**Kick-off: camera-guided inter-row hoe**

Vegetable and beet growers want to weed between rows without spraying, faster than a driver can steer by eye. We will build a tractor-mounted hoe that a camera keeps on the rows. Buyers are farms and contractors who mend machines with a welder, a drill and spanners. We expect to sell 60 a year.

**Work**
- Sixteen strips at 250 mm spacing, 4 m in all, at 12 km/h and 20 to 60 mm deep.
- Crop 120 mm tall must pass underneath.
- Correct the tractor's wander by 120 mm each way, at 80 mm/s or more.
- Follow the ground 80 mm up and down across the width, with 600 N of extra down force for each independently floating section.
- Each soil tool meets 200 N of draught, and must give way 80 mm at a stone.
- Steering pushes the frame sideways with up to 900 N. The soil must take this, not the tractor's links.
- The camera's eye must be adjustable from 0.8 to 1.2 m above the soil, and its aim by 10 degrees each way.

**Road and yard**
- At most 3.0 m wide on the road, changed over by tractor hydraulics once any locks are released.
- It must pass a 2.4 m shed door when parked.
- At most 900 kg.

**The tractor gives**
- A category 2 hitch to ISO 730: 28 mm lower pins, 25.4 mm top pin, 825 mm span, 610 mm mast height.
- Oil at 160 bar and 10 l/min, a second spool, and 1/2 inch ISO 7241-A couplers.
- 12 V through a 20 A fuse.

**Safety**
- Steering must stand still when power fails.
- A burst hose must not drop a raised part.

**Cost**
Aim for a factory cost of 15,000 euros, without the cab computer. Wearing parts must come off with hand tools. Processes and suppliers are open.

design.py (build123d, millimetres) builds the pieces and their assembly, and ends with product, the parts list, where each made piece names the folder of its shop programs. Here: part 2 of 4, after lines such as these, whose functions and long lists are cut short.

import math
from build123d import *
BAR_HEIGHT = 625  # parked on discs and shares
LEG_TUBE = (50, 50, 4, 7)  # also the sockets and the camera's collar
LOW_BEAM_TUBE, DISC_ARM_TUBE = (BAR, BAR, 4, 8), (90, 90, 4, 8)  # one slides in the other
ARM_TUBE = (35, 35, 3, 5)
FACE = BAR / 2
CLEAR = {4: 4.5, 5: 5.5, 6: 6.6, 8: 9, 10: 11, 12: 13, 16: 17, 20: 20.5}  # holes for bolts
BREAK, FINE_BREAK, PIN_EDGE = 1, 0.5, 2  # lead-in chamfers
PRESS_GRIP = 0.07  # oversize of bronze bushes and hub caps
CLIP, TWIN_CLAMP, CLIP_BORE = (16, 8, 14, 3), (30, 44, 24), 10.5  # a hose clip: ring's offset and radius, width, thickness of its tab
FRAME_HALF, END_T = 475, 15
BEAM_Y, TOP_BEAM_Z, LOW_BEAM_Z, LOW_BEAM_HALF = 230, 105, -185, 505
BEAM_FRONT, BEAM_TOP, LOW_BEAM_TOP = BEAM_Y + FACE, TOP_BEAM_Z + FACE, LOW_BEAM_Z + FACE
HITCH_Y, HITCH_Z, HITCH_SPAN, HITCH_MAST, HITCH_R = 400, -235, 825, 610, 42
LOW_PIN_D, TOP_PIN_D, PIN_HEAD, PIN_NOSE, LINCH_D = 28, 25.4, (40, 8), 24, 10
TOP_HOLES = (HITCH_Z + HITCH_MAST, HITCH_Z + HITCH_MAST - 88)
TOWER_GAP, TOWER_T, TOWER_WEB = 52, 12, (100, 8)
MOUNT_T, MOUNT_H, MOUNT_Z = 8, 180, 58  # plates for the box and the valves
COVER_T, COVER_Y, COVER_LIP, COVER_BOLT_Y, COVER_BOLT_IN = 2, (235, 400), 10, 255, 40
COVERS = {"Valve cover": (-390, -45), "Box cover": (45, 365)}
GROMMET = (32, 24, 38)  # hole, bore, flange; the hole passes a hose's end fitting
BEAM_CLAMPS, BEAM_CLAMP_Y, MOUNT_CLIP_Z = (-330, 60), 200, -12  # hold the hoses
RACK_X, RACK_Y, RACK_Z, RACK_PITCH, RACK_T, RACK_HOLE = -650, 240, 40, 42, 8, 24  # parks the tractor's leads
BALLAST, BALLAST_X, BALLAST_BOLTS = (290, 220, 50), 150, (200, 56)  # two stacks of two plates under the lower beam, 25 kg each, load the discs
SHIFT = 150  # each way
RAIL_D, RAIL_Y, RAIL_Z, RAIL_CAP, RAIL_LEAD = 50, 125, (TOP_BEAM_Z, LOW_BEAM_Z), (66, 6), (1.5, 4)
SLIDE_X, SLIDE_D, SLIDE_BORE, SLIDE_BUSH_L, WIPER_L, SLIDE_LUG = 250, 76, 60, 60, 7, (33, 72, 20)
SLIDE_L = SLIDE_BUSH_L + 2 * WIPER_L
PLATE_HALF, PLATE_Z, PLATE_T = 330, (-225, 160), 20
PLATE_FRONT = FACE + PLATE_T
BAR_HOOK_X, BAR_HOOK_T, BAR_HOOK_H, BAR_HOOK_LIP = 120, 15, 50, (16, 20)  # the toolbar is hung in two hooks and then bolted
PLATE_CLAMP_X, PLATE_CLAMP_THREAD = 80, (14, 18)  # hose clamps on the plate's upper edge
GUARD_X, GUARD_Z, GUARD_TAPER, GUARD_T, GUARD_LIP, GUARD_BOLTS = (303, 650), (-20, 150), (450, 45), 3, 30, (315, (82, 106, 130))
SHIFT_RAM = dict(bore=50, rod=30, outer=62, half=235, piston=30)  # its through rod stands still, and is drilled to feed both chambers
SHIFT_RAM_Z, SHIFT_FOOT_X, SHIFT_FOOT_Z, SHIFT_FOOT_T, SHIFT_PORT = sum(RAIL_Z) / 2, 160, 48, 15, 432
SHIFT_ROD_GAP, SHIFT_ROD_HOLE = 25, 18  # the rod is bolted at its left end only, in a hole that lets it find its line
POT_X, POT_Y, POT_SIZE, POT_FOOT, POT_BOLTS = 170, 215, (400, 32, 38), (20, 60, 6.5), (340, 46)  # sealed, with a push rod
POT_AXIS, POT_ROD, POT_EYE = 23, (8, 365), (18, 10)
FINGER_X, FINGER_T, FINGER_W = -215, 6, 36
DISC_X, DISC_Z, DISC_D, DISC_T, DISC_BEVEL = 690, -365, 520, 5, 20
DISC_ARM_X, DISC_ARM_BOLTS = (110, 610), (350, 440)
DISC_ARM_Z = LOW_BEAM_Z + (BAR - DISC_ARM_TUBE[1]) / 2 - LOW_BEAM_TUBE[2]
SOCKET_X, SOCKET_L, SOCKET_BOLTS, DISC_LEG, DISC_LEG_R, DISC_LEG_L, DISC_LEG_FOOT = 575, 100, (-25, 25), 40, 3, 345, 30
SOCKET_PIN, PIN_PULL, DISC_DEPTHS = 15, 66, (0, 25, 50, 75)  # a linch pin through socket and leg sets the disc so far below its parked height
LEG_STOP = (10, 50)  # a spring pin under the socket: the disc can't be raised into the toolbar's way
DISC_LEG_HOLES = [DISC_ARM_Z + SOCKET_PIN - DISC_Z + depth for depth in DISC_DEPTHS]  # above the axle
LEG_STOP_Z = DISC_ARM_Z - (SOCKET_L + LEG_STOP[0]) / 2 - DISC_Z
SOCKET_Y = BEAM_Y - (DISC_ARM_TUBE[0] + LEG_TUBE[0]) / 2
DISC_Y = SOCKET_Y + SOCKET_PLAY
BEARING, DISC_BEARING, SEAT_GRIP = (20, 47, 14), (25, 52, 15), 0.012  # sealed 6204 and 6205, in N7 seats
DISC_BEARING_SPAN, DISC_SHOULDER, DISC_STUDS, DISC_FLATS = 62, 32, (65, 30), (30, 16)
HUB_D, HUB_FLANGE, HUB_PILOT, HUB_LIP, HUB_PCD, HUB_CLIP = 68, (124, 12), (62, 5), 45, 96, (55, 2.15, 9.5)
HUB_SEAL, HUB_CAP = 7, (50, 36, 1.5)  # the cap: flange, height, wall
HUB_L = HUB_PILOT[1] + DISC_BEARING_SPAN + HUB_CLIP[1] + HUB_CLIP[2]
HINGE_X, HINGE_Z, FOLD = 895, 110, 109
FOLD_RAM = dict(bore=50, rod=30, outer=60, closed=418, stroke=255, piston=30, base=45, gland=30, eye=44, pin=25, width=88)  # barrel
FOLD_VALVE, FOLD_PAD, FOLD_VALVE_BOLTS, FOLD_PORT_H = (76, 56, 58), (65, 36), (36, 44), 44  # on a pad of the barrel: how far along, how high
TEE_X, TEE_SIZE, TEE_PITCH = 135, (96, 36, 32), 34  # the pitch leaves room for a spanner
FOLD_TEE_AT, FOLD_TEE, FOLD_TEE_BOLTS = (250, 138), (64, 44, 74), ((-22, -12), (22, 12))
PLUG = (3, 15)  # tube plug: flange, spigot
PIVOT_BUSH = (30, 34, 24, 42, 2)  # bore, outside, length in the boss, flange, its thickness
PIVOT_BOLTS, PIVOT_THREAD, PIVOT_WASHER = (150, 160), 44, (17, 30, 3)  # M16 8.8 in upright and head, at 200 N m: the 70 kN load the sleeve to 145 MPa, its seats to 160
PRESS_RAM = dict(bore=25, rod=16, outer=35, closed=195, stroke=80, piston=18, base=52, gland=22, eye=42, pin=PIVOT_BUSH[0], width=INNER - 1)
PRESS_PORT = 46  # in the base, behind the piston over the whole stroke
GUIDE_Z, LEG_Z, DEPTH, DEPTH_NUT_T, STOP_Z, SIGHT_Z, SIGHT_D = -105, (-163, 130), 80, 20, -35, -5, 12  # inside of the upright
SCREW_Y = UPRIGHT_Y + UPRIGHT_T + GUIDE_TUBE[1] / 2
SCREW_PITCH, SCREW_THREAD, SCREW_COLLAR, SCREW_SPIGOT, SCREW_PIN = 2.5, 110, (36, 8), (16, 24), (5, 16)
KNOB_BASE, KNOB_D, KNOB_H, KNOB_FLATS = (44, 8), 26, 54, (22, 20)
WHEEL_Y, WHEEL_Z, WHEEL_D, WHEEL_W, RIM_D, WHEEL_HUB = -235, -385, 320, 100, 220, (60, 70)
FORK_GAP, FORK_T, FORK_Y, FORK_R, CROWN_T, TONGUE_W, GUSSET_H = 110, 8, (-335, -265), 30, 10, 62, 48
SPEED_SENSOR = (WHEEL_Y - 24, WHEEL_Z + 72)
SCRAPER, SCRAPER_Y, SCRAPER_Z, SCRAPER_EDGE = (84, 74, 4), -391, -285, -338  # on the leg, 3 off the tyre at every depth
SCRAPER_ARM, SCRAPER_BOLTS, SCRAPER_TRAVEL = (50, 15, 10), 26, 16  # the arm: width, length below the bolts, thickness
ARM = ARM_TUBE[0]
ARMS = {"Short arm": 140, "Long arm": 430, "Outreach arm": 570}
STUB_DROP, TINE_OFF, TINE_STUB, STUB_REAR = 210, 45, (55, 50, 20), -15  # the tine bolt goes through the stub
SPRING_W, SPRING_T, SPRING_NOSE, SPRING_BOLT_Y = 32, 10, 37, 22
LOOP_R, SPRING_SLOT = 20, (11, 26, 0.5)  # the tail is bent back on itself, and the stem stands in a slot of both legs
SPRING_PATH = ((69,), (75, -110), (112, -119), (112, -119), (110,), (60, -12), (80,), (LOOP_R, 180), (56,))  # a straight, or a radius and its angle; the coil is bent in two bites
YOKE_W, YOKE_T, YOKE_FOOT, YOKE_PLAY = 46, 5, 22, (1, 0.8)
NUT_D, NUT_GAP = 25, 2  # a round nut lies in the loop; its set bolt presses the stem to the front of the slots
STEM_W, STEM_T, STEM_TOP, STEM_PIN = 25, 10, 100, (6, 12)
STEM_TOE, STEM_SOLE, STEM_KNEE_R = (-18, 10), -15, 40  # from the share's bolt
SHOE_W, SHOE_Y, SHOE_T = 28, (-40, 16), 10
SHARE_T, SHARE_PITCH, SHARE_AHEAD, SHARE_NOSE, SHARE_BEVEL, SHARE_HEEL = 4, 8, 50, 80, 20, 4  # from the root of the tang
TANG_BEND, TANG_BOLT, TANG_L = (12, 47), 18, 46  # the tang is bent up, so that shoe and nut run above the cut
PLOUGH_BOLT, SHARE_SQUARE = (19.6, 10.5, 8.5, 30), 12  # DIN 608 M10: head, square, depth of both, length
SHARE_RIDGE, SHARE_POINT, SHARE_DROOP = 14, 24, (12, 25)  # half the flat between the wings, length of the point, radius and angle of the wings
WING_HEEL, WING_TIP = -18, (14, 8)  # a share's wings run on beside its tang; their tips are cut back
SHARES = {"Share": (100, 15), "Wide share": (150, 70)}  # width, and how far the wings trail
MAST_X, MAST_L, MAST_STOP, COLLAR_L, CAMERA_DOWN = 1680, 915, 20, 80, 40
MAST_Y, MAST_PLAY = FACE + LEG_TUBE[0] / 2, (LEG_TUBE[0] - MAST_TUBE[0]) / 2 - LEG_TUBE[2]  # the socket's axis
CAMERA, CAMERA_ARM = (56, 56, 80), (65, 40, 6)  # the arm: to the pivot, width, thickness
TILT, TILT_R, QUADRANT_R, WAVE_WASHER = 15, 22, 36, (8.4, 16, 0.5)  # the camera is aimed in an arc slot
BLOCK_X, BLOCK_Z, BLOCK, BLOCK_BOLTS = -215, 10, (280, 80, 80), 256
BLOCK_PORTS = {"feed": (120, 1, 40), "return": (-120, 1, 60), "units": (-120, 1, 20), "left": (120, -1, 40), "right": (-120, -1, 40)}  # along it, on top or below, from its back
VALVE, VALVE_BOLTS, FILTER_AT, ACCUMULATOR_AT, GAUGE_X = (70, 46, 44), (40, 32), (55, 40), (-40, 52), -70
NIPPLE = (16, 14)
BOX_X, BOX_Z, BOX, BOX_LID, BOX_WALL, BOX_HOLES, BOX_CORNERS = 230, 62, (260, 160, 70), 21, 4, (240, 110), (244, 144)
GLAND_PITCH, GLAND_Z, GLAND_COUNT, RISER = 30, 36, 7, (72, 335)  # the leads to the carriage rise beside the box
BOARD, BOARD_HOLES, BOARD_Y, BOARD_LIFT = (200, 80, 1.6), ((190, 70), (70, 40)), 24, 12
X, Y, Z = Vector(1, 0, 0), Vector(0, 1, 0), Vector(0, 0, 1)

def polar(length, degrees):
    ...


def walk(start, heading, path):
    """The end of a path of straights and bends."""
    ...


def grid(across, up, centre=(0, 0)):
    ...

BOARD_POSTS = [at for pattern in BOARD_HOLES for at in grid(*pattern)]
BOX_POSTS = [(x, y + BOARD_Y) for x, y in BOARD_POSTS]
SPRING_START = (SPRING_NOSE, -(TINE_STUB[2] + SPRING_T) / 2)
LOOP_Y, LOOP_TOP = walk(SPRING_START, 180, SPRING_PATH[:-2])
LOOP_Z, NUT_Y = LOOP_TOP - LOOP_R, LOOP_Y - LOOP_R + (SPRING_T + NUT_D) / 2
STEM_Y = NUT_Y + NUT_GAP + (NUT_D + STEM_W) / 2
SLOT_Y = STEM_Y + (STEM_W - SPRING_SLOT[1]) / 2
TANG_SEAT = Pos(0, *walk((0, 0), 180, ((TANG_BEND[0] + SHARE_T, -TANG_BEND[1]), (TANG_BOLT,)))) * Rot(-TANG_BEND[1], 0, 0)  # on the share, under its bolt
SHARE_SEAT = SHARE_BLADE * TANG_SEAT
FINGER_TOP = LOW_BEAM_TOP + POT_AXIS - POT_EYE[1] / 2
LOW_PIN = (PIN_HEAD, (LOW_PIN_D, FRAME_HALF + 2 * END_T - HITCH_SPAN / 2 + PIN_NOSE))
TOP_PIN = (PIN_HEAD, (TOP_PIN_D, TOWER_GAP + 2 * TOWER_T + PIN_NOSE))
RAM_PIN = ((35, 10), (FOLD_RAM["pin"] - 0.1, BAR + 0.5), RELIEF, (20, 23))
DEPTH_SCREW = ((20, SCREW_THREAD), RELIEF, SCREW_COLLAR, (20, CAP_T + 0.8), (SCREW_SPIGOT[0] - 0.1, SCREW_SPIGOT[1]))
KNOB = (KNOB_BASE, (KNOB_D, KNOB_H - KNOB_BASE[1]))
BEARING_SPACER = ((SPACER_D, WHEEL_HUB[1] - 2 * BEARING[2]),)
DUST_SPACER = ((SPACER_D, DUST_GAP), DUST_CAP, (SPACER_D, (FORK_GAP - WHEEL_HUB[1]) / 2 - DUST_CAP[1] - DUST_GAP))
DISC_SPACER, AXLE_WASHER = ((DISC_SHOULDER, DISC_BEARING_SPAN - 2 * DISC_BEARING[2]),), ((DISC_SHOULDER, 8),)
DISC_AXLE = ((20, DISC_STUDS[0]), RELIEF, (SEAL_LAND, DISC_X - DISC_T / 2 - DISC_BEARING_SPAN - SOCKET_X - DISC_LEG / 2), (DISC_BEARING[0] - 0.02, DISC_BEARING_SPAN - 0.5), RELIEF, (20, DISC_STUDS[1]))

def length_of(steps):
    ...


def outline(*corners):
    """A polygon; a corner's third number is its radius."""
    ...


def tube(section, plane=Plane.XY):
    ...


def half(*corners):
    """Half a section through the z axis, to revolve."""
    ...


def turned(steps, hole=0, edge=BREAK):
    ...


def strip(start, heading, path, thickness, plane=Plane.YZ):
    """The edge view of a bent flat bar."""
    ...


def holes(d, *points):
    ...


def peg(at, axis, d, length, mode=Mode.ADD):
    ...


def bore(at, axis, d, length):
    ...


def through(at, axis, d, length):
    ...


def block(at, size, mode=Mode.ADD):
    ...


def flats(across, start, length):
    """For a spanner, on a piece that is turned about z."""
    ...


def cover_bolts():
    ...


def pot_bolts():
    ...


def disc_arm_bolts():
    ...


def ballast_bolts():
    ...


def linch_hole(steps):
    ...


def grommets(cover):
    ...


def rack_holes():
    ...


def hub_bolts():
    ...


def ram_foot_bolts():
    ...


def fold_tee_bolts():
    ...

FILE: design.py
def make_gusset():
    run = FORK_Y[1] - SCREW_Y - LEG_TUBE[1] / 2 - 6
    with BuildPart() as part:
        with BuildSketch():
            add(outline((0, 0), (run, 0), (run, 6), (6, GUSSET_H), (0, GUSSET_H)))
        extrude(amount=FORK_T / 2, both=True)
    return part.part


def make_fork_plate():
    """From the axle."""
    (back, front), top = (y - WHEEL_Y for y in FORK_Y), LEG_Z[0] - WHEEL_Z + 6
    with BuildPart() as part:
        with BuildSketch():
            add(outline((back, top, 5), (back, top - 30, 20), polar(FORK_R, 205), polar(FORK_R, 18), (front, top, 5)))
            Circle(FORK_R)
            holes(CLEAR[20], (0, 0))
            holes(12, (SPEED_SENSOR[0] - WHEEL_Y, SPEED_SENSOR[1] - WHEEL_Z))
        extrude(amount=FORK_T / 2, both=True)
    return part.part


def screw_pin_height():
    return length_of(DEPTH_SCREW[:-1]) + SCREW_PIN[1]


def make_depth_screw():
    with BuildPart() as part:
        revolve(turned(DEPTH_SCREW), Axis.Z)
        through((0, 0, screw_pin_height()), X, SCREW_PIN[0], KNOB_D)
    return part.part


def make_screw_head():
    across, height = KNOB_FLATS
    with BuildPart() as part:
        revolve(turned(KNOB), Axis.Z)
        bore((0, 0, 0), Z, SCREW_SPIGOT[0], SCREW_SPIGOT[1] + 2)
        through((0, 0, SCREW_PIN[1]), X, SCREW_PIN[0], KNOB_D)
        flats(across, KNOB_H - height, height)
    return part.part


def scraper_bolts():
    return [side * SCRAPER_BOLTS / 2 for side in (-1, 1)]


def make_scraper_arm():
    """From its bolts; it hangs under the crown."""
    width, below, thickness = SCRAPER_ARM
    top = LEG_Z[0] - CROWN_T - SCRAPER_Z
    with BuildPart() as part:
        with BuildSketch():
            add(outline((-width / 2, top), (-width / 2, -below, 6), (width / 2, -below, 6), (width / 2, top)))
            holes(8, *[(x, 0) for x in scraper_bolts()])
        extrude(amount=thickness / 2, both=True)
    return part.part


def make_scraper():
    width, height, thickness = SCRAPER
    with BuildPart() as part:
        with BuildSketch():
            with Locations((0, SCRAPER_EDGE - SCRAPER_Z + height / 2)):
                RectangleRounded(width, height, 4)
            with Locations(*[(x, 0) for x in scraper_bolts()]):
                SlotCenterToCenter(SCRAPER_TRAVEL, CLEAR[8], rotation=90, mode=Mode.SUBTRACT)
        extrude(amount=thickness / 2, both=True)
    return part.part


def make_bearing_spacer():
    with BuildPart() as part:
        revolve(turned(BEARING_SPACER, CLEAR[20], FINE_BREAK), Axis.Z)
    return part.part


def make_dust_spacer():
    with BuildPart() as part:
        revolve(turned(DUST_SPACER, CLEAR[20], FINE_BREAK), Axis.Z)
    return part.part


# Arms and tines

def make_mitred(length):
    """Square tube with a mitre at the origin; it runs toward -x, and is longest on top."""
    with BuildPart() as part:
        extrude(tube(ARM_TUBE, Plane.YZ.offset(ARM / 2)), -length)
        split(bisect_by=Plane((0, 0, 0), z_dir=Z - X))
    return part.part


def make_short_arm():
    return make_mitred(ARMS["Short arm"])


def make_long_arm():
    return make_mitred(ARMS["Long arm"])


def make_outreach_arm():
    return make_mitred(ARMS["Outreach arm"])


ARM_LEG_L = STUB_DROP + ARM


def make_arm_leg():
    return make_mitred(ARM_LEG_L)


def make_tine_stub():
    with BuildPart() as part:
        with Locations((0, STUB_REAR + TINE_STUB[1] / 2, 0)):
            Box(*TINE_STUB)
        through((0, SPRING_BOLT_Y, 0), Z, CLEAR[12], TINE_STUB[2])
    return part.part


def make_tine_spring():
    with BuildPart() as part:
        extrude(strip(SPRING_START, 180, SPRING_PATH, SPRING_T), SPRING_W / 2, both=True)
        through((0, SPRING_BOLT_Y, SPRING_START[1]), Z, CLEAR[12], SPRING_T)
        bore((0, LOOP_Y, LOOP_Z), -Y, CLEAR[12], LOOP_R + SPRING_T)
        with BuildSketch(Plane((0, SLOT_Y, LOOP_Z))):
            RectangleRounded(*SPRING_SLOT)
        extrude(amount=LOOP_R + SPRING_T, both=True, mode=Mode.SUBTRACT)
    return part.part


def make_yoke():
    """Lies on the stub, and hooks under the spring behind it."""
    _, length, height = TINE_STUB
    with BuildPart() as part:
        extrude(strip((SPRING_NOSE, (height + YOKE_T) / 2), 180, ((SPRING_NOSE - STUB_REAR,), (1.5 * YOKE_T, 90), (height - YOKE_T + YOKE_FOOT,)), YOKE_T), YOKE_W / 2, both=True)
        bore((0, SPRING_BOLT_Y, 0), Z, CLEAR[12], height)
        with BuildSketch(Plane.XZ):
            with Locations((0, SPRING_START[1] + YOKE_PLAY[1] / 2)):
                Rectangle(SPRING_W + YOKE_PLAY[0], SPRING_T + YOKE_PLAY[1])
        extrude(amount=length, mode=Mode.SUBTRACT)
    return part.part


def make_nut_block():
    with BuildPart() as part:
        Cylinder(NUT_D / 2, SPRING_W)
        through((0, 0, 0), Y, 12, NUT_D)
    return part.part


def from_share(along, above):
    """y and z of a point that is measured from the share's seat."""
    return tuple((SHARE_SEAT * Pos(0, along, above)).position)[1:]


def make_stem():
    """It stands edge on to the soil, and is drawn in y and z."""
    rear, front, slope = STEM_Y - STEM_W / 2, STEM_Y + STEM_W / 2, math.tan(math.radians(SHARE_PITCH + TANG_BEND[1]))
    toe, sole = from_share(*STEM_TOE), from_share(STEM_TOE[0], STEM_SOLE)
    knee, heel = toe[1] + (toe[0] - front) * slope, sole[1] + (sole[0] - rear) * slope
    with BuildPart() as part:
        with BuildSketch():
            add(outline((rear, STEM_TOP, 5), (rear, heel, STEM_KNEE_R + STEM_W), sole, (*toe, 5), (front, knee, STEM_KNEE_R), (front, STEM_TOP, 5)))
            holes(STEM_PIN[0] + 0.5, (STEM_Y, STEM_TOP - STEM_PIN[1]))
        extrude(amount=STEM_T / 2, both=True)
    return part.part


def share_openings():
    """The square for the bolt's neck, and the fork round the stem's toe, which keeps a share from slewing."""
    with BuildSketch() as sketch:
        Rectangle(SHARE_SQUARE, SHARE_SQUARE)
        with Locations((0, STEM_TOE[0])):
            Rectangle(STEM_T + 0.5, -SHOE_Y[0], align=(Align.CENTER, Align.MAX))
    return sketch.sketch


def make_shoe():
    """From the share's seat; it is welded to the stem from behind."""
    (rear, front), side = SHOE_Y, SHOE_W / 2
    with BuildPart() as part:
        with BuildSketch():
            add(outline((-side, rear, 3), (side, rear, 3), (side, front, 10), (-side, front, 10)))
            add(share_openings(), mode=Mode.SUBTRACT)
        extrude(amount=-SHOE_T)
    return part.part


def share_wing(name):
    """The plane of the right wing's underside, from its root, and the wing's corners in it; the last two are its cutting edge."""
    (width, trail), (radius, angle) = SHARES[name], SHARE_DROOP
    x, z = walk((SHARE_RIDGE, 0), 0, ((radius, -angle),))
    span = (width / 2 - x) / polar(1, angle)[0]
    return Plane((x, 0, z), x_dir=X.rotate(Axis.Y, angle), z_dir=Z.rotate(Axis.Y, angle)), ((0, WING_HEEL), (span - WING_TIP[0], -trail - WING_TIP[1]), (span, -trail), (0, SHARE_NOSE - SHARE_POINT))


POINT_EDGE = ((SHARE_RIDGE, SHARE_NOSE - SHARE_POINT), (0, SHARE_NOSE))


def bevel_plane(edge, plane=Plane.XY):
    """The ground face of a cutting edge that is drawn in a plane; the blade lies left of the edge."""
    along = Vector(edge[1]) - Vector(edge[0])
    return Plane(plane.location * Plane(edge[0], z_dir=Z.rotate(Axis((0, 0, 0), along), SHARE_BEVEL)).location)


def make_arrow(name):
    (plane, wing), (radius, angle), seat = share_wing(name), SHARE_DROOP, Plane(TANG_SEAT)
    with BuildPart() as part:
        extrude(outline((0, 0), (SHARE_RIDGE, 0), *POINT_EDGE), SHARE_T, dir=Z)
        extrude(strip((SHARE_RIDGE, SHARE_T / 2), 0, ((radius + SHARE_T / 2, -angle),), SHARE_T, Plane.XZ.offset(-SHARE_HEEL)), wing[-1][1] - SHARE_HEEL, dir=Y)
        extrude(plane * outline(*wing), SHARE_T, dir=plane.z_dir)
        for face in (bevel_plane(POINT_EDGE), bevel_plane(wing[2:], plane)):
            split(bisect_by=face, keep=Keep.BOTTOM)
        mirror(about=Plane.YZ)
        extrude(strip((0, SHARE_T / 2), 180, ((TANG_BEND[0] + SHARE_T / 2, -TANG_BEND[1]), (TANG_L,)), SHARE_T), SHARE_RIDGE, both=True)
        extrude(seat * share_openings(), SHARE_T, dir=seat.z_dir, mode=Mode.SUBTRACT)
        with Locations(seat.offset(SHARE_T)):
            CounterSinkHole(SHARE_SQUARE / 2, PLOUGH_BOLT[0] / 2, SHARE_T, 90)
    return part.part


def make_share():
    return make_arrow("Share")


def make_wide_share():
    return make_arrow("Wide share")


def make_interface_board():
    """Controller, CAN port, two valve drivers and the sensor inputs."""
    with BuildPart() as part:
        with BuildSketch():
            Rectangle(*BOARD[:2])
            holes(3.2, *BOARD_POSTS)
        extrude(amount=BOARD[2])
    return part.part


# Bought parts

HEX = {5: (8, 3.5), 6: (10, 4), 8: (13, 5.3), 10: (16, 6.4), 12: (18, 7.5), 16: (24, 10), 20: (30, 12.5)}  # across flats, head height
LOCKNUT = {8: (6.8, 9.2), 10: (8.4, 11.4), 12: (10.8, 14.4), 16: (14.8, 19.6), 20: (18, 24)}  # height of the hexagon, and in all
CAP_HEAD = {4: (7, 3), 5: (8.5, 4), 6: (10, 5), 8: (13, 6), 10: (16, 8)}  # diameter, key
WELD_NUT, THIN_NUT, WASHER = (19, 10), {12: 6, 16: 8}, (21, 37, 3)
SENSOR_L, GLAND_L, OIL_WAY, PRESS_REACH, PAD_THREAD = 66, 25, 5, 36, 14


def hexagon(across_flats):
    with BuildSketch() as sketch:
        RegularPolygon(across_flats / 2, 6, major_radius=False)
    return sketch.sketch


def make_bolt(d, length):
    with BuildPart() as part:
        extrude(hexagon(HEX[d][0]), HEX[d][1])
        peg((0, 0, 0), -Z, d, length)
    return part.part


def make_cap_screw(d, length):
    with BuildPart() as part:
        peg((0, 0, 0), Z, CAP_HEAD[d][0], d)
        peg((0, 0, 0), -Z, d, length)
        extrude(Pos(0, 0, d) * hexagon(CAP_HEAD[d][1]), -0.55 * d, mode=Mode.SUBTRACT)
    return part.part


def make_dome_screw(d, length, head, height):
    with BuildPart() as part:
        revolve(half((0, -length), (d / 2, -length), (d / 2, 0), (head / 2, 0), (head / 2, height, 0.8 * height), (0, height)), Axis.Z)
        extrude(Pos(0, 0, height) * hexagon(0.6 * d), -0.6 * height, mode=Mode.SUBTRACT)
    return part.part


def make_plough_bolt():
    head, square, neck, length = PLOUGH_BOLT
    with BuildPart() as part:
        revolve(half((0, -length), (5, -length), (5, 5 - head / 2), (head / 2, 0), (0, 0)), Axis.Z)
        block((0, 0, -neck), (square, square, neck - SHARE_T / 2))
    return part.part


def make_head_cap():
    across, height = HEX[12]
    with BuildPart() as part:
        revolve(half((0, 0), (12.5, 0), (12.5, height + 4, 5), (0, height + 4)), Axis.Z)
        extrude(hexagon(across - 0.08), height, mode=Mode.SUBTRACT)  # it grips the flats
    return part.part


def make_nut(d, across_flats, height):
    with BuildPart() as part:
        extrude(hexagon(across_flats), height)
        bore((0, 0, 0), Z, d, height)
    return part.part


def make_locknut(d):
    with BuildPart() as part:
        extrude(hexagon(HEX[d][0]), LOCKNUT[d][0])
        peg((0, 0, 0), Z, 0.9 * HEX[d][0], LOCKNUT[d][1])
        bore((0, 0, 0), Z, d, LOCKNUT[d][1])
    return part.part


def make_ring(inside, outside, height):
    with BuildPart() as part:
        peg((0, 0, 0), Z, outside, height)
        bore((0, 0, 0), Z, inside, height)
    return part.part


def make_circlip():
    with BuildPart() as part:
        peg((0, 0, 0), Z, HUB_CLIP[0], 2)
        bore((0, 0, 0), Z, 46, 2)
        block((25, 0, 0), (12, 8, 2), Mode.SUBTRACT)
    return part.part


def make_hub_cap():
    flange, height, wall = HUB_CAP
    spigot, radius = HUB_PILOT[1] - 1, (HUB_LIP + PRESS_GRIP) / 2
    with BuildPart() as part:
        revolve(half((radius - wall, -spigot), (radius, -spigot), (radius, 0), (flange / 2, 0), (flange / 2, 2 * wall), (radius, 2 * wall), (radius, height, 8), (0, height), (0, height - wall), (radius - wall, height - wall, 8 - wall)), Axis.Z)
    return part.part


def make_ring_pin(d, length, ring):
    """A linch pin or detent pin; its ring lies flat beside the head."""
    with BuildPart() as part:
        peg((0, 0, 0), -Z, d, length)
        peg((0, 0, 0), Z, 1.4 * d + 2, 8)
        with Locations((0, -ring / 2, 4)):
            Torus(ring / 2, 1.6)
    return part.part


def make_pivot_bush():
    inside, outside, length, flange, thickness = PIVOT_BUSH
    with BuildPart() as part:
        peg((0, 0, 0), Z, flange, thickness)
        peg((0, 0, 0), -Z, outside, length)
        through((0, 0, 0), Z, inside, 2 * length)
    return part.part


def make_tube_plug(section):
    width, height, wall, radius = section
    with BuildPart() as part:
        with BuildSketch():
            RectangleRounded(width, height, radius)
        extrude(amount=PLUG[0])
        extrude(tube((width - 2 * wall, height - 2 * wall, 1.5, radius - wall)), -PLUG[1])
    return part.part


def make_grommet():
    hole, inside, flange = GROMMET
    with BuildPart() as part:
        peg((0, 0, 0), -Z, hole, COVER_T)
        peg((0, 0, 0), Z, flange, 2.5)
        peg((0, 0, -COVER_T), -Z, hole + 2, 2)
        through((0, 0, 0), Z, inside, 6 * COVER_T)
    return part.part


def make_hose_clip():
    """From its bolt; the hose runs along x."""
    offset, radius, width, tab = CLIP
    with BuildPart() as part:
        block((0, (offset - radius) / 2, 0), (width, offset + radius, tab))
        peg((-width / 2, offset, radius), X, 2 * radius - 0.2, width)
        through((0, offset, radius), X, CLIP_BORE, width)
        bore((0, 0, 0), Z, CLEAR[6], tab)
    return part.part


def make_twin_clamp():
    length, width, height = TWIN_CLAMP
    with BuildPart() as part:
        with BuildSketch():
            RectangleRounded(length, width, 3)
            holes(CLEAR[6], (0, 0))
        extrude(amount=height)
        for side in (-1, 1):
            through((0, side * width / 4, height / 2), X, CLIP_BORE, length)
    return part.part


def make_grease_nipple():
    with BuildPart() as part:
        extrude(hexagon(8), 4)
        peg((0, 0, 4), Z, 6.5, 8)
        peg((0, 0, 0), -Z, 6, 5)
    return part.part


def make_top_link_ball():
    with BuildPart() as part:
        Sphere(30)
        Box(60, 60, TOWER_GAP - 1, mode=Mode.INTERSECT)
        through((0, 0, 0), Z, TOP_PIN_D + 0.3, TOWER_GAP)
    return part.part


def barrel(ram):
    """From the pin of its cross tube, along z."""
    peg((-ram["width"] / 2, 0, 0), X, ram["eye"], ram["width"])
    peg((0, 0, ram["pin"] / 2 + 2), Z, ram["outer"], chamber_end(ram) + ram["gland"] - ram["pin"] / 2 - 2)


def chamber_end(ram):
    return ram["base"] + ram["stroke"] + ram["piston"]


def hollow(ram):
    bore((0, 0, ram["base"]), Z, ram["bore"], chamber_end(ram) - ram["base"])
    bore((0, 0, chamber_end(ram)), Z, ram["rod"] + 0.1, ram["gland"])
    through((0, 0, 0), X, ram["pin"], ram["width"])


def make_pressure_barrel():
    with BuildPart() as part:
        barrel(PRESS_RAM)
        peg((0, 0, PRESS_PORT), X, NIPPLE[0], PRESS_REACH)
        hollow(PRESS_RAM)
        bore((0, 0, PRESS_PORT), X, OIL_WAY, PRESS_REACH)
        bore((0, 0, PRESS_PORT - OIL_WAY / 2), Z, 2 * OIL_WAY, 2 * OIL_WAY)
    return part.part


def fold_valve_bolts():
    return [(side * FOLD_VALVE_BOLTS[0] / 2, side * FOLD_VALVE_BOLTS[1] / 2) for side in (-1, 1)]


def make_fold_barrel():
    """The pad feeds the base end, and through the pipe on its side the rod end."""
    (length, width, _), (along, height), end = FOLD_VALVE, FOLD_PAD, chamber_end(FOLD_RAM)
    pipe = FOLD_RAM["outer"] / 2 + OIL_WAY + 1
    with BuildPart() as part:
        barrel(FOLD_RAM)
        block((0, height / 2, along - length / 2), (width, height, length))
        block((pipe / 2, 0, along), (pipe + 2 * OIL_WAY, 3 * OIL_WAY, length / 2))
        peg((pipe, 0, along), Z, 2 * OIL_WAY, end - along)
        peg((0, 0, end), X, NIPPLE[0], pipe + OIL_WAY)
        hollow(FOLD_RAM)
        for z in (FOLD_RAM["base"], along + length / 4):
            bore((0, height, z), -Y, OIL_WAY, height if z < along else 2 * OIL_WAY)
        for x, z in fold_valve_bolts():
            bore((x, height, along + z), -Y, 6, PAD_THREAD)
    return part.part


def make_fold_valve():
    """From the middle of its face, lying as the barrel does; both ports look toward the rod."""
    length, width, height = FOLD_VALVE
    with BuildPart() as part:
        block((0, height / 2, -length / 2), (width, height, length))
        for side in (-1, 1):
            peg((side * TEE_PITCH / 2, FOLD_PORT_H, length / 2), Z, *NIPPLE)
            extrude(Plane((side * width / 4, FOLD_PORT_H, -length / 2), z_dir=-Z) * hexagon(19), 12)
        for x, z in fold_valve_bolts():
            bore((x, 0, z), Y, CLEAR[6], height)
    return part.part


def make_rod(ram):
    """From the pin of its cross tube, along z to the piston."""
    length = ram["closed"] - ram["base"]
    with BuildPart() as part:
        peg((-ram["width"] / 2, 0, 0), X, ram["eye"], ram["width"])
        peg((0, 0, 0), Z, ram["rod"], length)
        peg((0, 0, length), -Z, ram["bore"] - 0.1, ram["piston"])
        through((0, 0, 0), X, ram["pin"], ram["width"])
    return part.part


def make_shift_barrel():
    ram, seat = SHIFT_RAM, PLATE_FRONT - RAIL_Y
    with BuildPart() as part:
        peg((-ram["half"], 0, 0), X, ram["outer"], 2 * ram["half"])
        for side in (-1, 1):
            block((side * SHIFT_FOOT_X, seat + SHIFT_FOOT_T / 2, -SHIFT_FOOT_Z - 13), (36, SHIFT_FOOT_T, 2 * SHIFT_FOOT_Z + 26))
            block((side * SHIFT_FOOT_X, seat / 2, -24), (30, -seat, 48))
        for x, z in ram_foot_bolts():
            bore((x, seat, z - SHIFT_RAM_Z), Y, CLEAR[12], SHIFT_FOOT_T)
        through((0, 0, 0), X, ram["bore"], 2 * SHIFT + ram["piston"])
        through((0, 0, 0), X, ram["rod"] + OIL_WAY, 2 * SHIFT + ram["piston"] + 4 * OIL_WAY)
        through((0, 0, 0), X, ram["rod"] + 0.1, 2 * ram["half"])
    return part.part


def make_shift_rod():
    """A port near each end leads through the rod to its side of the piston."""
    ram, reach = SHIFT_RAM, SHIFT_RAM["rod"] / 2 + NIPPLE[1]
    mouth = ram["piston"] / 2 + OIL_WAY
    with BuildPart() as part:
        peg((0, 0, -FRAME_HALF), Z, ram["rod"], 2 * FRAME_HALF - SHIFT_ROD_GAP)
        Cylinder(ram["bore"] / 2 - 0.05, ram["piston"])
        for side in (-1, 1):
            peg((0, 0, side * SHIFT_PORT), X, NIPPLE[0], reach)
            bore((0, 0, side * (mouth - OIL_WAY)), side * Z, 2 * OIL_WAY, SHIFT_PORT - mouth + 2 * OIL_WAY)
            for z in (mouth, SHIFT_PORT):
                bore((0, 0, side * z), X, OIL_WAY, reach)
        bore((0, 0, -FRAME_HALF), Z, 16, 32)
        flats(27, -FRAME_HALF, 20)
    return part.part


def make_pot_body():
    length, width, height = POT_SIZE
    with BuildPart() as part:
        with BuildSketch(Plane.YZ):
            with Locations((0, height / 2)):
                RectangleRounded(width, height, 4)
        extrude(amount=length / 2, both=True)
        for side in (-1, 1):
            block((side * POT_BOLTS[0] / 2, 0, 0), POT_FOOT)
        for x, y in grid(*POT_BOLTS):
            bore((x, y, 0), Z, CLEAR[5], POT_FOOT[2])
        bore((-length / 2, 0, POT_AXIS), X, POT_ROD[0] + 0.2, POT_ROD[1] - 10)
    return part.part


def make_pot_slider():
    """The push rod, from its ball eye."""
    with BuildPart() as part:
        Cylinder(POT_EYE[0] / 2, POT_EYE[1])
        peg((0, 0, 0), X, *POT_ROD)
        through((0, 0, 0), Z, 5.1, POT_EYE[1])
    return part.part


def make_tyre():
    with BuildPart() as part:
        revolve(half((RIM_D / 2, -WHEEL_W / 2 + 6), (RIM_D / 2 + 15, -WHEEL_W / 2, 15), (WHEEL_D / 2, -WHEEL_W / 2, 24), (WHEEL_D / 2, WHEEL_W / 2, 24), (RIM_D / 2 + 15, WHEEL_W / 2, 15), (RIM_D / 2, WHEEL_W / 2 - 6)), Axis.Z)
    return part.part


RIM_BOLT_R, RIM_BOLT_H, RIM_SEAT = math.dist(SPEED_SENSOR, (WHEEL_Y, WHEEL_Z)), 14, BEARING[1] - SEAT_GRIP

def make_rim():
    hub_r, hub_w, seat, lip = WHEEL_HUB[0] / 2, WHEEL_HUB[1] / 2 - 1, WHEEL_HUB[1] / 2 - BEARING[2], WHEEL_W / 2 - 6
    side = [(20, seat), (RIM_SEAT / 2, seat), (RIM_SEAT / 2, hub_w), (hub_r, hub_w), (hub_r, 3), (RIM_D / 2 - 16, 3), (RIM_D / 2 - 3, lip), (RIM_D / 2, lip)]
    with BuildPart() as part:
        revolve(half(*side, *[(r, -z) for r, z in side[::-1]]), Axis.Z)
        with PolarLocations(RIM_BOLT_R, 6):  # the bolts of the two pressed halves; the speed sensor counts them
            Cylinder(7, 2 * RIM_BOLT_H)
    return part.part


def make_sensor():
    with BuildPart() as part:
        peg((0, 0, 0), Z, 12, SENSOR_L)
    return part.part


def make_camera():
    """From the rear one of the two tapped holes in its side; it looks along y."""
    width, height, length = CAMERA
    with BuildPart() as part:
        with BuildSketch(Plane.XZ):
            with Locations((width / 2, 0)):
                RectangleRounded(width, height, 8)
        extrude(amount=length / 2, both=True)
        peg((width / 2, length / 2, 0), Y, 44, 16)
        bore((width / 2, length / 2 + 6, 0), Y, 38, 10)
        peg((width / 2, -length / 2, 0), -Y, 14, 12)
        for y in (0, TILT_R):
            bore((0, y, 0), X, 8, 14)
    return part.part


BLOCK_TAPPED = [*[(5, 0.8, (x, BLOCK[1] / 2, z), -Y, 12) for x, z in grid(*VALVE_BOLTS, (0, BLOCK[2] / 2))], (14, 1.5, (GAUGE_X, 0, BLOCK[2]), -Z, 14),
                *[(d, 1.5, (x, -BLOCK[1] / 2, z), Y, 16) for d, (x, z) in ((30, FILTER_AT), (18, ACCUMULATOR_AT))]]  # thread, pitch, place, way, depth


def make_valve_block():
    """From the middle of its back. In front are the knob of the reducing valve, and the flow regulator and three reliefs."""
    _, height, depth = BLOCK
    with BuildPart() as part:
        block((0, 0, 0), BLOCK)
        for x, up, z in BLOCK_PORTS.values():
            peg((x, up * height / 2, z), up * Y, *NIPPLE)
        peg((0, 0, depth), Z, 32, 24)
        for x, y in grid(36, 36, (-GAUGE_X, 0)):
            extrude(Pos(x, y, depth) * hexagon(22), 14)
        for side in (-1, 1):
            bore((side * BLOCK_BOLTS / 2, 0, 0), Z, CLEAR[8], depth)
        for d, _, at, way, length in BLOCK_TAPPED:
            bore(at, way, d, length)
    return part.part


COIL = (44, 66, 30)  # diameter, length, height of its plug


def make_solenoid_valve():
    """CETOP 3 face."""
    with BuildPart() as part:
        block((0, 0, 0), VALVE)
        for side in (-1, 1):
            peg((side * VALVE[0] / 2, 0, COIL[0] / 2 + 1), side * X, *COIL[:2])
            block((side * (VALVE[0] + COIL[1]) / 2, 0, COIL[0] - 4), (28, 28, COIL[2]))
        for x, y in grid(*VALVE_BOLTS):
            bore((x, y, 0), Z, CLEAR[5], VALVE[2])
    return part.part


def make_filter():
    with BuildPart() as part:
        revolve(half((0, -14), (15, -14), (15, 0), (26, 0), (26, 76, 12), (0, 76)), Axis.Z)
        extrude(Pos(0, 0, 76) * hexagon(19), 8)
    return part.part


def make_accumulator():
    with BuildPart() as part:
        revolve(half((0, -14), (9, -14), (9, 0), (14, 0), (14, 16), (48, 16, 32), (48, 110, 40), (0, 110)), Axis.Z)
        extrude(hexagon(32), 14)
        peg((0, 0, 108), Z, 22, 14)
    return part.part


def make_gauge():
    with BuildPart() as part:
        revolve(half((0, -12), (7, -12), (7, 0), (10, 0), (10, 8), (25, 8), (25, 30, 2), (22, 30), (22, 28), (0, 28)), Axis.Z)
    return part.part


def make_tee():
    """Shares the units' pressure line: one port on top, three behind."""
    length, depth, height = TEE_SIZE
    with BuildPart() as part:
        block((0, 0, 0), TEE_SIZE)
        peg((0, 0, height), Z, *NIPPLE)
        for x in (-TEE_PITCH, 0, TEE_PITCH):
            peg((x, -depth / 2, height / 2), -Y, *NIPPLE)
        for side in (-1, 1):
            bore((side * TEE_PITCH / 2, 0, 0), Z, CLEAR[5], height)
    return part.part


def fold_galleries():
    return [FOLD_TEE[2] / 2 + side * TEE_PITCH / 2 for side in (-1, 1)]


def make_fold_tee():
    """Two galleries, each with a port on top and one at either end; from the middle of its back."""
    length, height, depth = FOLD_TEE
    with BuildPart() as part:
        block((0, 0, 0), FOLD_TEE)
        for z in fold_galleries():
            peg((0, height / 2, z), Y, *NIPPLE)
            for side in (-1, 1):
                peg((side * length / 2, 0, z), side * X, *NIPPLE)
        for x, y in FOLD_TEE_BOLTS:
            bore((x, y, 0), Z, CLEAR[8], depth)
    return part.part


COUPLER_H = 55


def make_coupler():
    """From the shoulder that it hangs on, nose down."""
    with BuildPart() as part:
        revolve(half((0, -30), (8, -30), (RACK_HOLE / 2 - 0.5, -22), (RACK_HOLE / 2 - 0.5, 0), (15, 0), (15, 20), (10, 24), (10, COUPLER_H), (0, COUPLER_H)), Axis.Z)
    return part.part


def glands():
    return [(k - GLAND_COUNT // 2) * GLAND_PITCH for k in range(GLAND_COUNT)]


def make_box():
    length, width, depth = BOX
    with BuildPart() as part:
        with BuildSketch():
            RectangleRounded(length, width, 8)
        extrude(amount=depth)
        block((0, 0, BOX_WALL), (length - 2 * BOX_WALL, width - 2 * BOX_WALL, depth), Mode.SUBTRACT)
        for x, y in grid(*BOX_CORNERS):
            peg((x, y, 0), Z, 14, depth)
            bore((x, y, depth), -Z, 4, 12)
        for x, y in BOX_POSTS:
            peg((x, y, 0), Z, 7, BOARD_LIFT)
            bore((x, y, BOARD_LIFT), -Z, 3, 7)
        for x, y in grid(*BOX_HOLES):
            peg((x, y, 0), Z, 16, depth)  # wells keep the fixing screws outside the seal
            bore((x, y, 0), Z, CLEAR[6], BOX_WALL)
            bore((x, y, BOX_WALL), Z, 11, depth)
        for x in glands():
            bore((x, -width / 2, GLAND_Z), Y, 16, BOX_WALL)
    return part.part


def make_box_lid():
    with BuildPart() as part:
        with BuildSketch():
            RectangleRounded(*BOX[:2], 8)
        extrude(amount=BOX_LID)
        block((0, 0, 0), (BOX[0] - 2 * BOX_WALL, BOX[1] - 2 * BOX_WALL, BOX_LID - BOX_WALL), Mode.SUBTRACT)
        for x, y in grid(*BOX_CORNERS):
            peg((x, y, 0), Z, 14, BOX_LID)
            bore((x, y, 0), Z, CLEAR[4], BOX_LID)
        for x, y in grid(*BOX_HOLES):
            peg((x, y, 0), Z, 16, BOX_LID)
    return part.part


def make_gland():
    with BuildPart() as part:
        extrude(hexagon(19), 3.5)
        revolve(half((0, -8), (8, -8), (8, 0), (7.6, 0), (7.6, 5.5), (10.6, 5.5), (10.6, 19), (7.6, GLAND_L), (0, GLAND_L)), Axis.Z)
        through((0, 0, 0), Z, 9, 2 * GLAND_L)
    return part.part


# Fitting it together. Welds are MAG fillets. Screws in tapped holes take thread locker, which has no join here

PLACES, BODIES, JOINS, JOINTS, LOOPS, STOPS, COUPLES, DRIVES = {}, {}, [], [], [], [], [], []
UNITS, TIPS, WAYS = {}, {}, {}
MACHINE = Pos(0, 0, BAR_HEIGHT)
OIL, PRESS_OIL = 16, 4.3  # MPa: from the tractor, and the most that the reducing valve passes, which leaves the discs their load


def facing(at, axis, across=None):
    """A piece's origin at a point, with its z along an axis and its x across."""
    axis = Vector(axis)
    return Plane(at, x_dir=across or (Y if abs(axis.X) > 0.9 else X), z_dir=axis).location


def lengthwise(x, y=0, z=0):
    """For a plate that is drawn in y and z."""
    return facing((x, y, z), X, Y)


def crosswise(y, x=0, z=0, side=1):
    """For a plate that is drawn in x and z; on the left it is turned over."""
    return facing((side * x, y, z), -side * Y, side * X)


def swing(at, axis, degrees):
    return Pos(at) * Location((0, 0, 0), tuple(axis), degrees) * Pos(-Vector(at))


class Bench:
    """A sub-assembly: where it stands, the body that it moves with, and the steps that build it."""

    def __init__(self, name, frame, body):
        self.name, self.frame, self.body, self.steps = name, frame, body, []

    def beside(self, body, frame=None):
        """The same steps, for pieces of another body or frame."""
        other = Bench(self.name, frame or self.frame, body)
        other.steps = self.steps
        return other

    def point(self, at):
        return (self.frame * Pos(at)).position

    def way(self, direction):
        return self.point(direction) - self.point((0, 0, 0))

    def copy(self, piece, place, body=None):
        PLACES.setdefault(piece, []).append(self.frame * place)
        name = f"{piece}-{len(PLACES[piece])}"
        BODIES.setdefault(body or self.body, []).append(name)
        return name

    def step(self, names, moves):
        """moves lead from the pieces' place outward."""
        step = {"put": list(names)}
        if moves[1:]:
            step["path"] = [self.way(move) for move in moves]
        elif moves:
            step.update({"from": self.way(moves[0].normalized()), "travel": moves[0].length})
        self.steps.append(step)

    def put(self, piece, place, *moves, body=None, **joins):
        name = self.copy(piece, place, body)
        self.step([name], moves)
        for kind, others in joins.items():
            JOINS.extend([name, other, kind] for other in ([others] if isinstance(others, str) else others))
        return name

    def screw(self, piece, axis, travel, *points, then=()):
        """Screws or nuts that go in side by side; the axis points back to where they come from."""
        names = [self.copy(piece, facing(at, axis)) for at in points]
        self.step(names, (axis * travel, *then))
        return names

    def bolt(self, d, length, axis, *points):
        return self.screw(f"Bolt M{d}x{length}", axis, length + 10, *points)

    def locknut(self, d, axis, *points, then=()):
        return self.screw(f"Locknut M{d}", axis, 2 * d + 5, *points, then=then)

    def pivot_bolts(self, length, grip, *middles):
        self.bolt(16, length, X, *[Vector(at) + X * grip / 2 for at in middles])
        self.screw("Washer M16", -X, 40, *[Vector(at) - X * grip / 2 for at in middles])
        self.locknut(16, -X, *[Vector(at) - X * (grip / 2 + PIVOT_WASHER[2]) for at in middles])

    def clip(self, name, at, normal, run):
        """A hose clip with its bolt; its ring is kept as a stretch of a hose's way."""
        offset, radius, width, tab = CLIP
        self.put("Hose clip", facing(at, normal, run), normal * 30)
        self.bolt(6, 10, normal, Vector(at) + normal * tab)
        WAYS[name] = self.stretch(Vector(at) + normal.cross(run) * offset + normal * radius, run, width)

    def twin_clamp(self, name, at):
        length, width, height = TWIN_CLAMP
        self.put("Twin clamp", Pos(at), Z * 30)
        self.bolt(6, 35, Z, Vector(at) + Z * height)
        for k, side in enumerate((1, -1)):
            WAYS[name, k] = self.stretch(Vector(at) + Vector(0, side * width / 4, height / 2), X, length)

    def stretch(self, middle, run, length):
        return [(self.body, self.point(middle + run * side * length / 2), self.way(run)) for side in (-1, 1)]

    def fit(self, other, *moves):
        self.steps.append({"group": other.name, "steps": other.steps})
        self.step(["@" + other.name], moves)

    def joint(self, name, kind, on, moves, at, axis, **more):
        JOINTS.append({"name": name, "type": kind, "on": on, "moves": moves, "at": self.point(at), "axis": self.way(axis), **more})

    def bearing(self, at, axis, shaft, seat, piece="Bearing"):
        place = facing(at, axis)
        rings = self.copy(f"{piece} inner ring", place, shaft), self.copy(f"{piece} outer ring", place)
        self.step(rings, (axis * 90,))
        JOINS.append([rings[1], seat, "press"])

    def ram(self, name, kind, on, to, anchor, eye, across):
        """A ram pinned between two bodies; gives its barrel and its rod."""
        line = (Vector(eye) - Vector(anchor)).normalized()
        barrel = self.copy(f"{kind} ram barrel", facing(anchor, line, across), f"{name} barrel")
        rod = self.copy(f"{kind} ram rod", facing(eye, -line, across), f"{name} rod")
        sizes = FOLD_RAM if kind == "Fold" else PRESS_RAM
        out = math.dist(anchor, eye) - sizes["closed"]
        self.joint(f"{name} swing", "hinge", on, f"{name} barrel", anchor, across)
        self.joint(f"{name} stroke", "slide", f"{name} barrel", f"{name} rod", anchor, line, range=[-out, sizes["stroke"] - out])
        LOOPS.append({"between": [f"{name} rod", to], "at": self.point(eye), "axis": self.way(across)})
        return barrel, rod


def area(outer, inner=0):
    return math.pi * (outer**2 - inner**2) / 4


def fit_headstock(main):
    lower = main.put("Lower beam", Pos(0, BEAM_Y, LOW_BEAM_Z))
    ends = [main.put("End plate", lengthwise(side * (FRAME_HALF + END_T / 2)), side * X * 200, weld=lower) for side in (-1, 1)]
    top = main.put("Top beam", Pos(0, BEAM_Y, TOP_BEAM_Z), Z * 150, weld=ends)
    for z, beam in zip(RAIL_Z, (top, lower)):
        main.put("Rail saddle", lengthwise(0, RAIL_Y, z), -Y * 200, weld=beam)
    for side in (-1, 1):
        main.put("Hitch plate", lengthwise(side * (HITCH_SPAN - END_T) / 2), Y * 250, weld=[lower, top])
    towers = [main.put("Tower plate", lengthwise(side * (TOWER_GAP + TOWER_T) / 2), Y * 250, weld=[lower, top]) for side in (-1, 1)]
    main.put("Tower web", crosswise(BEAM_FRONT + 20, 0, BEAM_TOP + TOWER_WEB[0] / 2), Y * 200, weld=towers)
    for piece, x in (("Box plate", BOX_X), ("Valve plate", BLOCK_X)):
        main.put(piece, crosswise(BEAM_FRONT + MOUNT_T / 2, -x, MOUNT_Z, -1), Y * 200, weld=top)
    rack = main.put("Hose rack", Pos(RACK_X, RACK_Y, RACK_Z), -X * 200, weld=ends[0])
    JOINS.extend([nut, lower, "weld"] for nut in main.screw("Weld nut", -Z, 30, *[(x, BEAM_Y, LOW_BEAM_Z - FACE) for x in disc_arm_bolts()], *[(x, y, LOW_BEAM_Z - FACE) for x, y in ballast_bolts()]))
    for name, x in (("box plate", BOX_X), ("valve plate", BLOCK_X)):
        main.clip(name, (x, BEAM_FRONT, MOUNT_CLIP_Z), -Y, X)
    for k, x in enumerate(BEAM_CLAMPS):
        main.twin_clamp(f"beam {k}", (x, BEAM_CLAMP_Y, BEAM_TOP))
    return rack


def fit_carriage():
    bench = Bench("carriage", MACHINE, "carriage")
    plate = bench.put("Carriage plate", crosswise(FACE + PLATE_T / 2))
    bench.put("Finger", Pos(FINGER_X, POT_Y, FINGER_TOP - FINGER_T / 2), Y * 50, weld=plate)
    for side in (-1, 1):
        bench.put("Bar hook", lengthwise(side * BAR_HOOK_X), -Y * 50, weld=plate)
    slides, bosses = [Vector(x, RAIL_Y, z) for z in RAIL_Z for x in (-SLIDE_X, SLIDE_X)], []
    for at in slides:
        lug = bench.put("Slide lug", lengthwise(*at), Y * 50, weld=plate)
        bosses.append(bench.put("Slide boss", facing(at - X * SLIDE_L / 2, X), Y * 50, weld=lug))
    for at, boss in zip(slides, bosses):
        bench.put("Slide bush", facing(at - X * SLIDE_BUSH_L / 2, X), X * (SLIDE_L + 10), press=boss)
        for way in (-X, X):
            bench.put("Wiper", facing(at + way * SLIDE_BUSH_L / 2, way), way * 20, press=boss)
    ram = bench.copy("Shift ram barrel", Pos(0, RAIL_Y, SHIFT_RAM_Z)), bench.copy("Shift ram rod", facing((0, RAIL_Y, SHIFT_RAM_Z), X), "headstock")
    bench.step(ram, (Y * 200,))
    bench.bolt(12, 30, Y, *[(x, PLATE_FRONT + SHIFT_FOOT_T, z) for x, z in ram_foot_bolts()])
    for side, piece in ((-1, "Left guard"), (1, "Right guard")):
        bench.put(piece, Pos(side * GUARD_X[0], PLATE_FRONT, 0), Y * 10, Z * 250)
        bench.screw("Guard screw", -Y, 45, *[(side * GUARD_BOLTS[0], FACE, z) for z in GUARD_BOLTS[1]])
        bench.locknut(8, Y, *[(side * GUARD_BOLTS[0], PLATE_FRONT + GUARD_T, z) for z in GUARD_BOLTS[1]])
        bench.twin_clamp(f"plate {side}", (side * PLATE_CLAMP_X, FACE + PLATE_T / 2, PLATE_Z[1]))
    bench.put("Fold tee", crosswise(FACE, *FOLD_TEE_AT), -Y * 50)
    bench.screw("Cap screw M8x90", -Y, 100, *[(x, FACE - FOLD_TEE[2], z) for x, z in fold_tee_bolts()])
    return bench, ram


def fit_side_shift(main):
    eye = Vector(FINGER_X, POT_Y, LOW_BEAM_TOP + POT_AXIS)
    main.step([main.copy("Potentiometer body", Pos(POT_X, POT_Y, LOW_BEAM_TOP)), main.copy("Potentiometer slider", Pos(eye), "carriage")], (Z * 20, -Y * 200))
    main.screw("Bolt M5x10", Z, 50, *[(x, y, LOW_BEAM_TOP + POT_FOOT[2]) for x, y in pot_bolts()], then=(-Y * 200,))
    carriage, ram = fit_carriage()
    main.fit(carriage, X * SHIFT_ROD_GAP / 2, -Y * 250)
    outside = FRAME_HALF + END_T
    for z in RAIL_Z:
        main.put("Rail", facing((0, RAIL_Y, z), X), X * (2 * outside + 200))
    for side in (-1, 1):
        main.screw("Rail cap", side * X, 30, *[(side * (outside + RAIL_CAP[1] / 2), RAIL_Y, z) for z in RAIL_Z])
        main.bolt(12, 30, side * X, *[(side * (outside + RAIL_CAP[1]), RAIL_Y, z) for z in RAIL_Z])
    main.bolt(16, 40, -X, (-outside, RAIL_Y, SHIFT_RAM_Z))
    main.beside("carriage").screw("Cap screw M5x16", Z, 26, eye + Z * POT_EYE[1] / 2)
    main.joint("side shift", "slide", "headstock", "carriage", (0, RAIL_Y, SHIFT_RAM_Z), X, range=[-SHIFT, SHIFT])
    STOPS.extend({"joint": "side shift", "at": at, "between": list(ram)} for at in (-SHIFT, SHIFT))
    push = round(OIL * area(SHIFT_RAM["bore"], SHIFT_RAM["rod"]), -3)
    DRIVES.append({"joint": "side shift", "by": ram[::-1], "rated": push, "peak": push, "speed": 100, "brake": True})  # the brake is the valve's closed centre


def fit_hitch(main):
    main.put("Top link ball", facing((0, HITCH_Y, TOP_HOLES[0]), X), Y * 100)
    pins = [("Lower pin", LOW_PIN, side, FRAME_HALF + END_T, HITCH_Z) for side in (-1, 1)] + [("Top pin", TOP_PIN, side, TOWER_GAP / 2 + TOWER_T, z) for side, z in zip((1, -1), TOP_HOLES)]
    for piece, steps, side, x, z in pins:
        head = side * (x + PIN_HEAD[1])
        bench = main.beside("spare pin" if z == TOP_HOLES[1] else main.body)
        pin = bench.put(piece, facing((head, HITCH_Y, z), -side * X, Z), side * X * 140)
        bench.put("Hitch linch pin", facing((head - side * linch_hole(steps), HITCH_Y + steps[1][0] / 2, z), Y, side * Z), Y * 60, clamp=pin)
    main.joint("spare pin", "hinge", "headstock", "spare pin", (0, HITCH_Y, TOP_HOLES[1]), X, holds_by="hand")


def fit_discs(main):
    for side, label in ((-1, "left"), (1, "right")):
        name, out, (inner, outer) = f"{label} disc", side * X, DISC_ARM_X
        arm = Bench(f"{name} arm", MACHINE, f"{name} arm")
        beam = arm.put("Disc arm", facing((side * inner, BEAM_Y, DISC_ARM_Z), out))
        socket = arm.put("Socket", facing((side * SOCKET_X, SOCKET_Y, DISC_ARM_Z), Z, -X), -Y * 100, weld=beam)
        JOINS.extend([nut, socket, "weld"] for nut in arm.screw("Weld nut", -Y, 30, *[(side * SOCKET_X, SOCKET_Y - LEG_TUBE[1] / 2, DISC_ARM_Z + z) for z in SOCKET_BOLTS]))
        arm.put("Disc arm plug", facing((side * outer, BEAM_Y, DISC_ARM_Z), out), out * 30, press=beam)
        main.fit(arm, out * (LOW_BEAM_HALF - inner + 20))
        clamps = main.bolt(12, 25, -Z, *[(side * x, BEAM_Y, DISC_ARM_Z - DISC_ARM_TUBE[1] / 2 - 25) for x in DISC_ARM_BOLTS])
        main.joint(arm.name, "slide", "headstock", arm.body, (side * LOW_BEAM_HALF, BEAM_Y, DISC_ARM_Z), out, range=[LOW_BEAM_HALF + LEG_TUBE[0] / 2 - SOCKET_X, LOW_BEAM_HALF - inner], comes_out=True, holds_by=[clamps[1], beam])
        at = lambda x: Vector(side * x, DISC_Y, DISC_Z)
        seat = DISC_X - DISC_T / 2
        hub, leg = Bench(name, MACHINE, name), Bench(f"{name} leg", MACHINE, f"{name} leg")
        body = hub.put("Disc hub", facing(at(seat + HUB_PILOT[1]), -out, Y))
        hub.bearing(at(seat), -out, leg.body, body, "Disc bearing")
        hub.put("Disc spacer", facing(at(seat - DISC_BEARING[2]), -out), -out * 90, body=leg.body)
        hub.bearing(at(seat - DISC_BEARING_SPAN + DISC_BEARING[2]), -out, leg.body, body, "Disc bearing")
        hub.put("Circlip", facing(at(seat - DISC_BEARING_SPAN), -out), -out * 20)
        hub.put("Hub seal", facing(at(seat + HUB_PILOT[1] - HUB_L), out), -out * 20, press=body)
        hub.put("Disc", facing(at(seat), out, Y), out * 30)
        hub.bolt(10, 16, out, *[at(seat + DISC_T) + Vector(0, y, z) for y, z in hub_bolts()])
        post = leg.put("Disc leg", Pos(at(SOCKET_X)))
        stop = leg.put("Leg stop pin", facing(at(SOCKET_X - LEG_STOP[1] / 2) + Z * LEG_STOP_Z, out), -out * 60, press=post)
        leg.put("Disc axle", facing(at(SOCKET_X + DISC_LEG / 2 - length_of(DISC_AXLE[:2])), out), out * 80)
        leg.fit(hub, out * 110)
        for piece, x, way, height in (("Washer M20", SOCKET_X - DISC_LEG / 2, -out, WASHER[2]), ("Axle washer", seat, out, length_of(AXLE_WASHER))):
            leg.screw(piece, way, 40, at(x))
            leg.locknut(20, way, at(x) + way * height)
        leg.put("Hub cap", facing(at(seat + HUB_PILOT[1]), out), out * 50, body=name, press=body)
        on_arm = main.beside(arm.body)
        on_arm.fit(leg, -Z * 250)
        pin, lock = at(SOCKET_X + LEG_TUBE[0] / 2) + Z * DISC_LEG_HOLES[0], f"{name} pin"
        on_arm.put("Leg linch pin", facing(pin, out, -side * Z), out * PIN_PULL, body=lock)
        bolts = on_arm.bolt(12, 25, -Y, *[(side * SOCKET_X, DISC_Y - DISC_LEG / 2 - 25, DISC_ARM_Z + z) for z in SOCKET_BOLTS])
        main.joint(lock, "slide", arm.body, lock, pin, out, range=[0, PIN_PULL], comes_out=True)  # its spring ring keeps it in
        main.joint(f"{name} depth", "slide", arm.body, leg.body, (side * SOCKET_X, DISC_Y, DISC_ARM_Z), -Z, range=[0, DISC_LEG_L - DISC_LEG_FOOT - LEG_STOP_Z - LEG_STOP[0] / 2],
                   after={lock: PIN_PULL}, comes_out=True, holds_by=[bolts[0], post])
        STOPS.append({"joint": f"{name} depth", "at": 0, "between": [stop, socket]})
        main.joint(name, "hinge", leg.body, name, at(DISC_X), -X)


def fit_ballast(main):
    """The plates are drawn up against the weld nuts, so that the beam's wall carries only their weight."""
    top, thickness = LOW_BEAM_Z - FACE - WELD_NUT[1], BALLAST[2]
    for layer in (0.5, 1.5):
        for side in (-1, 1):
            main.put("Ballast plate", Pos(side * BALLAST_X, BEAM_Y, top - layer * thickness), -Z * 150)
    main.bolt(12, 110, -Z, *[(x, y, top - 2 * thickness) for x, y in ballast_bolts()])


BLOCK_FRAME = facing((BLOCK_X, BEAM_FRONT + MOUNT_T, BLOCK_Z), Y, -X)
BOX_FRAME = facing((BOX_X, BEAM_FRONT + MOUNT_T, BOX_Z), Y, -X)


def fit_controls(main, rack):
    valves = Bench("valves", MACHINE * BLOCK_FRAME, "headstock")
    _, height, depth = BLOCK
    valves.put("Valve block", Pos())
    valves.put("Solenoid valve", facing((0, height / 2, depth / 2), Y, X), Y * 40)
    valves.screw("Cap screw M5x55", Y, 70, *[(x, height / 2 + VALVE[2], z) for x, z in grid(*VALVE_BOLTS, (0, depth / 2))])
    for piece, (x, z) in (("Filter", FILTER_AT), ("Accumulator", ACCUMULATOR_AT)):
        valves.screw(piece, -Y, 40, (x, -height / 2, z))
    valves.screw("Gauge", Z, 30, (GAUGE_X, 0, depth))  # it faces the cab
    main.fit(valves, Y * 200)
    main.screw("Cap screw M8x90", Y, 100, *[(BLOCK_X + side * BLOCK_BOLTS / 2, BEAM_FRONT + MOUNT_T + depth, BLOCK_Z) for side in (-1, 1)])
    box = main.beside("headstock", MACHINE * BOX_FRAME)
    box.put("Control box", Pos(), Z * 200)
    box.screw("Cap screw M6x10", Z, 90, *[(x, y, BOX_WALL) for x, y in grid(*BOX_HOLES)])
    box.screw("Gland", -Y, 20, *[(x, -BOX[1] / 2, GLAND_Z) for x in glands()])
    box.put("Interface board", Pos(0, BOARD_Y, BOARD_LIFT), Z * 90)
    box.screw("Board screw", Z, 90, *[(x, y, BOARD_LIFT + BOARD[2]) for x, y in BOX_POSTS])
    box.put("Control box lid", Pos(0, 0, BOX[2]), Z * 80)
    box.screw("Cap screw M4x30", Z, 60, *[(x, y, BOX[2] + BOX_LID) for x, y in grid(*BOX_CORNERS)])
    for piece, (left, right) in COVERS.items():
        main.put(piece, Pos((left + right) / 2, COVER_Y[0], BEAM_TOP), Z * 100)
        main.screw("Grommet", Z, 30, *[(x, y, BEAM_TOP + COVER_T) for x, y in grommets(piece)])
    main.bolt(5, 10, Z, *[(x, COVER_BOLT_Y, BEAM_TOP + COVER_T) for x in cover_bolts()])
    for piece, x in zip(["Console plug"] + 4 * ["Quick coupler"], rack_holes()):
        main.put(piece, Pos(x, RACK_Y, RACK_Z + RACK_T / 2), Z * 50, rests=rack)


MAST_SOCKET = Pos(MAST_X, MAST_Y, 0) * Rot(0, 0, 90)  # its set bolts look forward and inboard


def wing_frame(side):
    return MACHINE * swing((side * HINGE_X, 0, HINGE_Z), -side * Y, FOLD)


def fit_ram_pin(bench, at):
    bench.put("Ram pin", facing(Vector(at) + Y * (FACE + RAM_PIN[0][1]), -Y), Y * 150)
    bench.locknut(20, -Y, Vector(at) + Y * (FACE - RAM_PIN[1][1]))
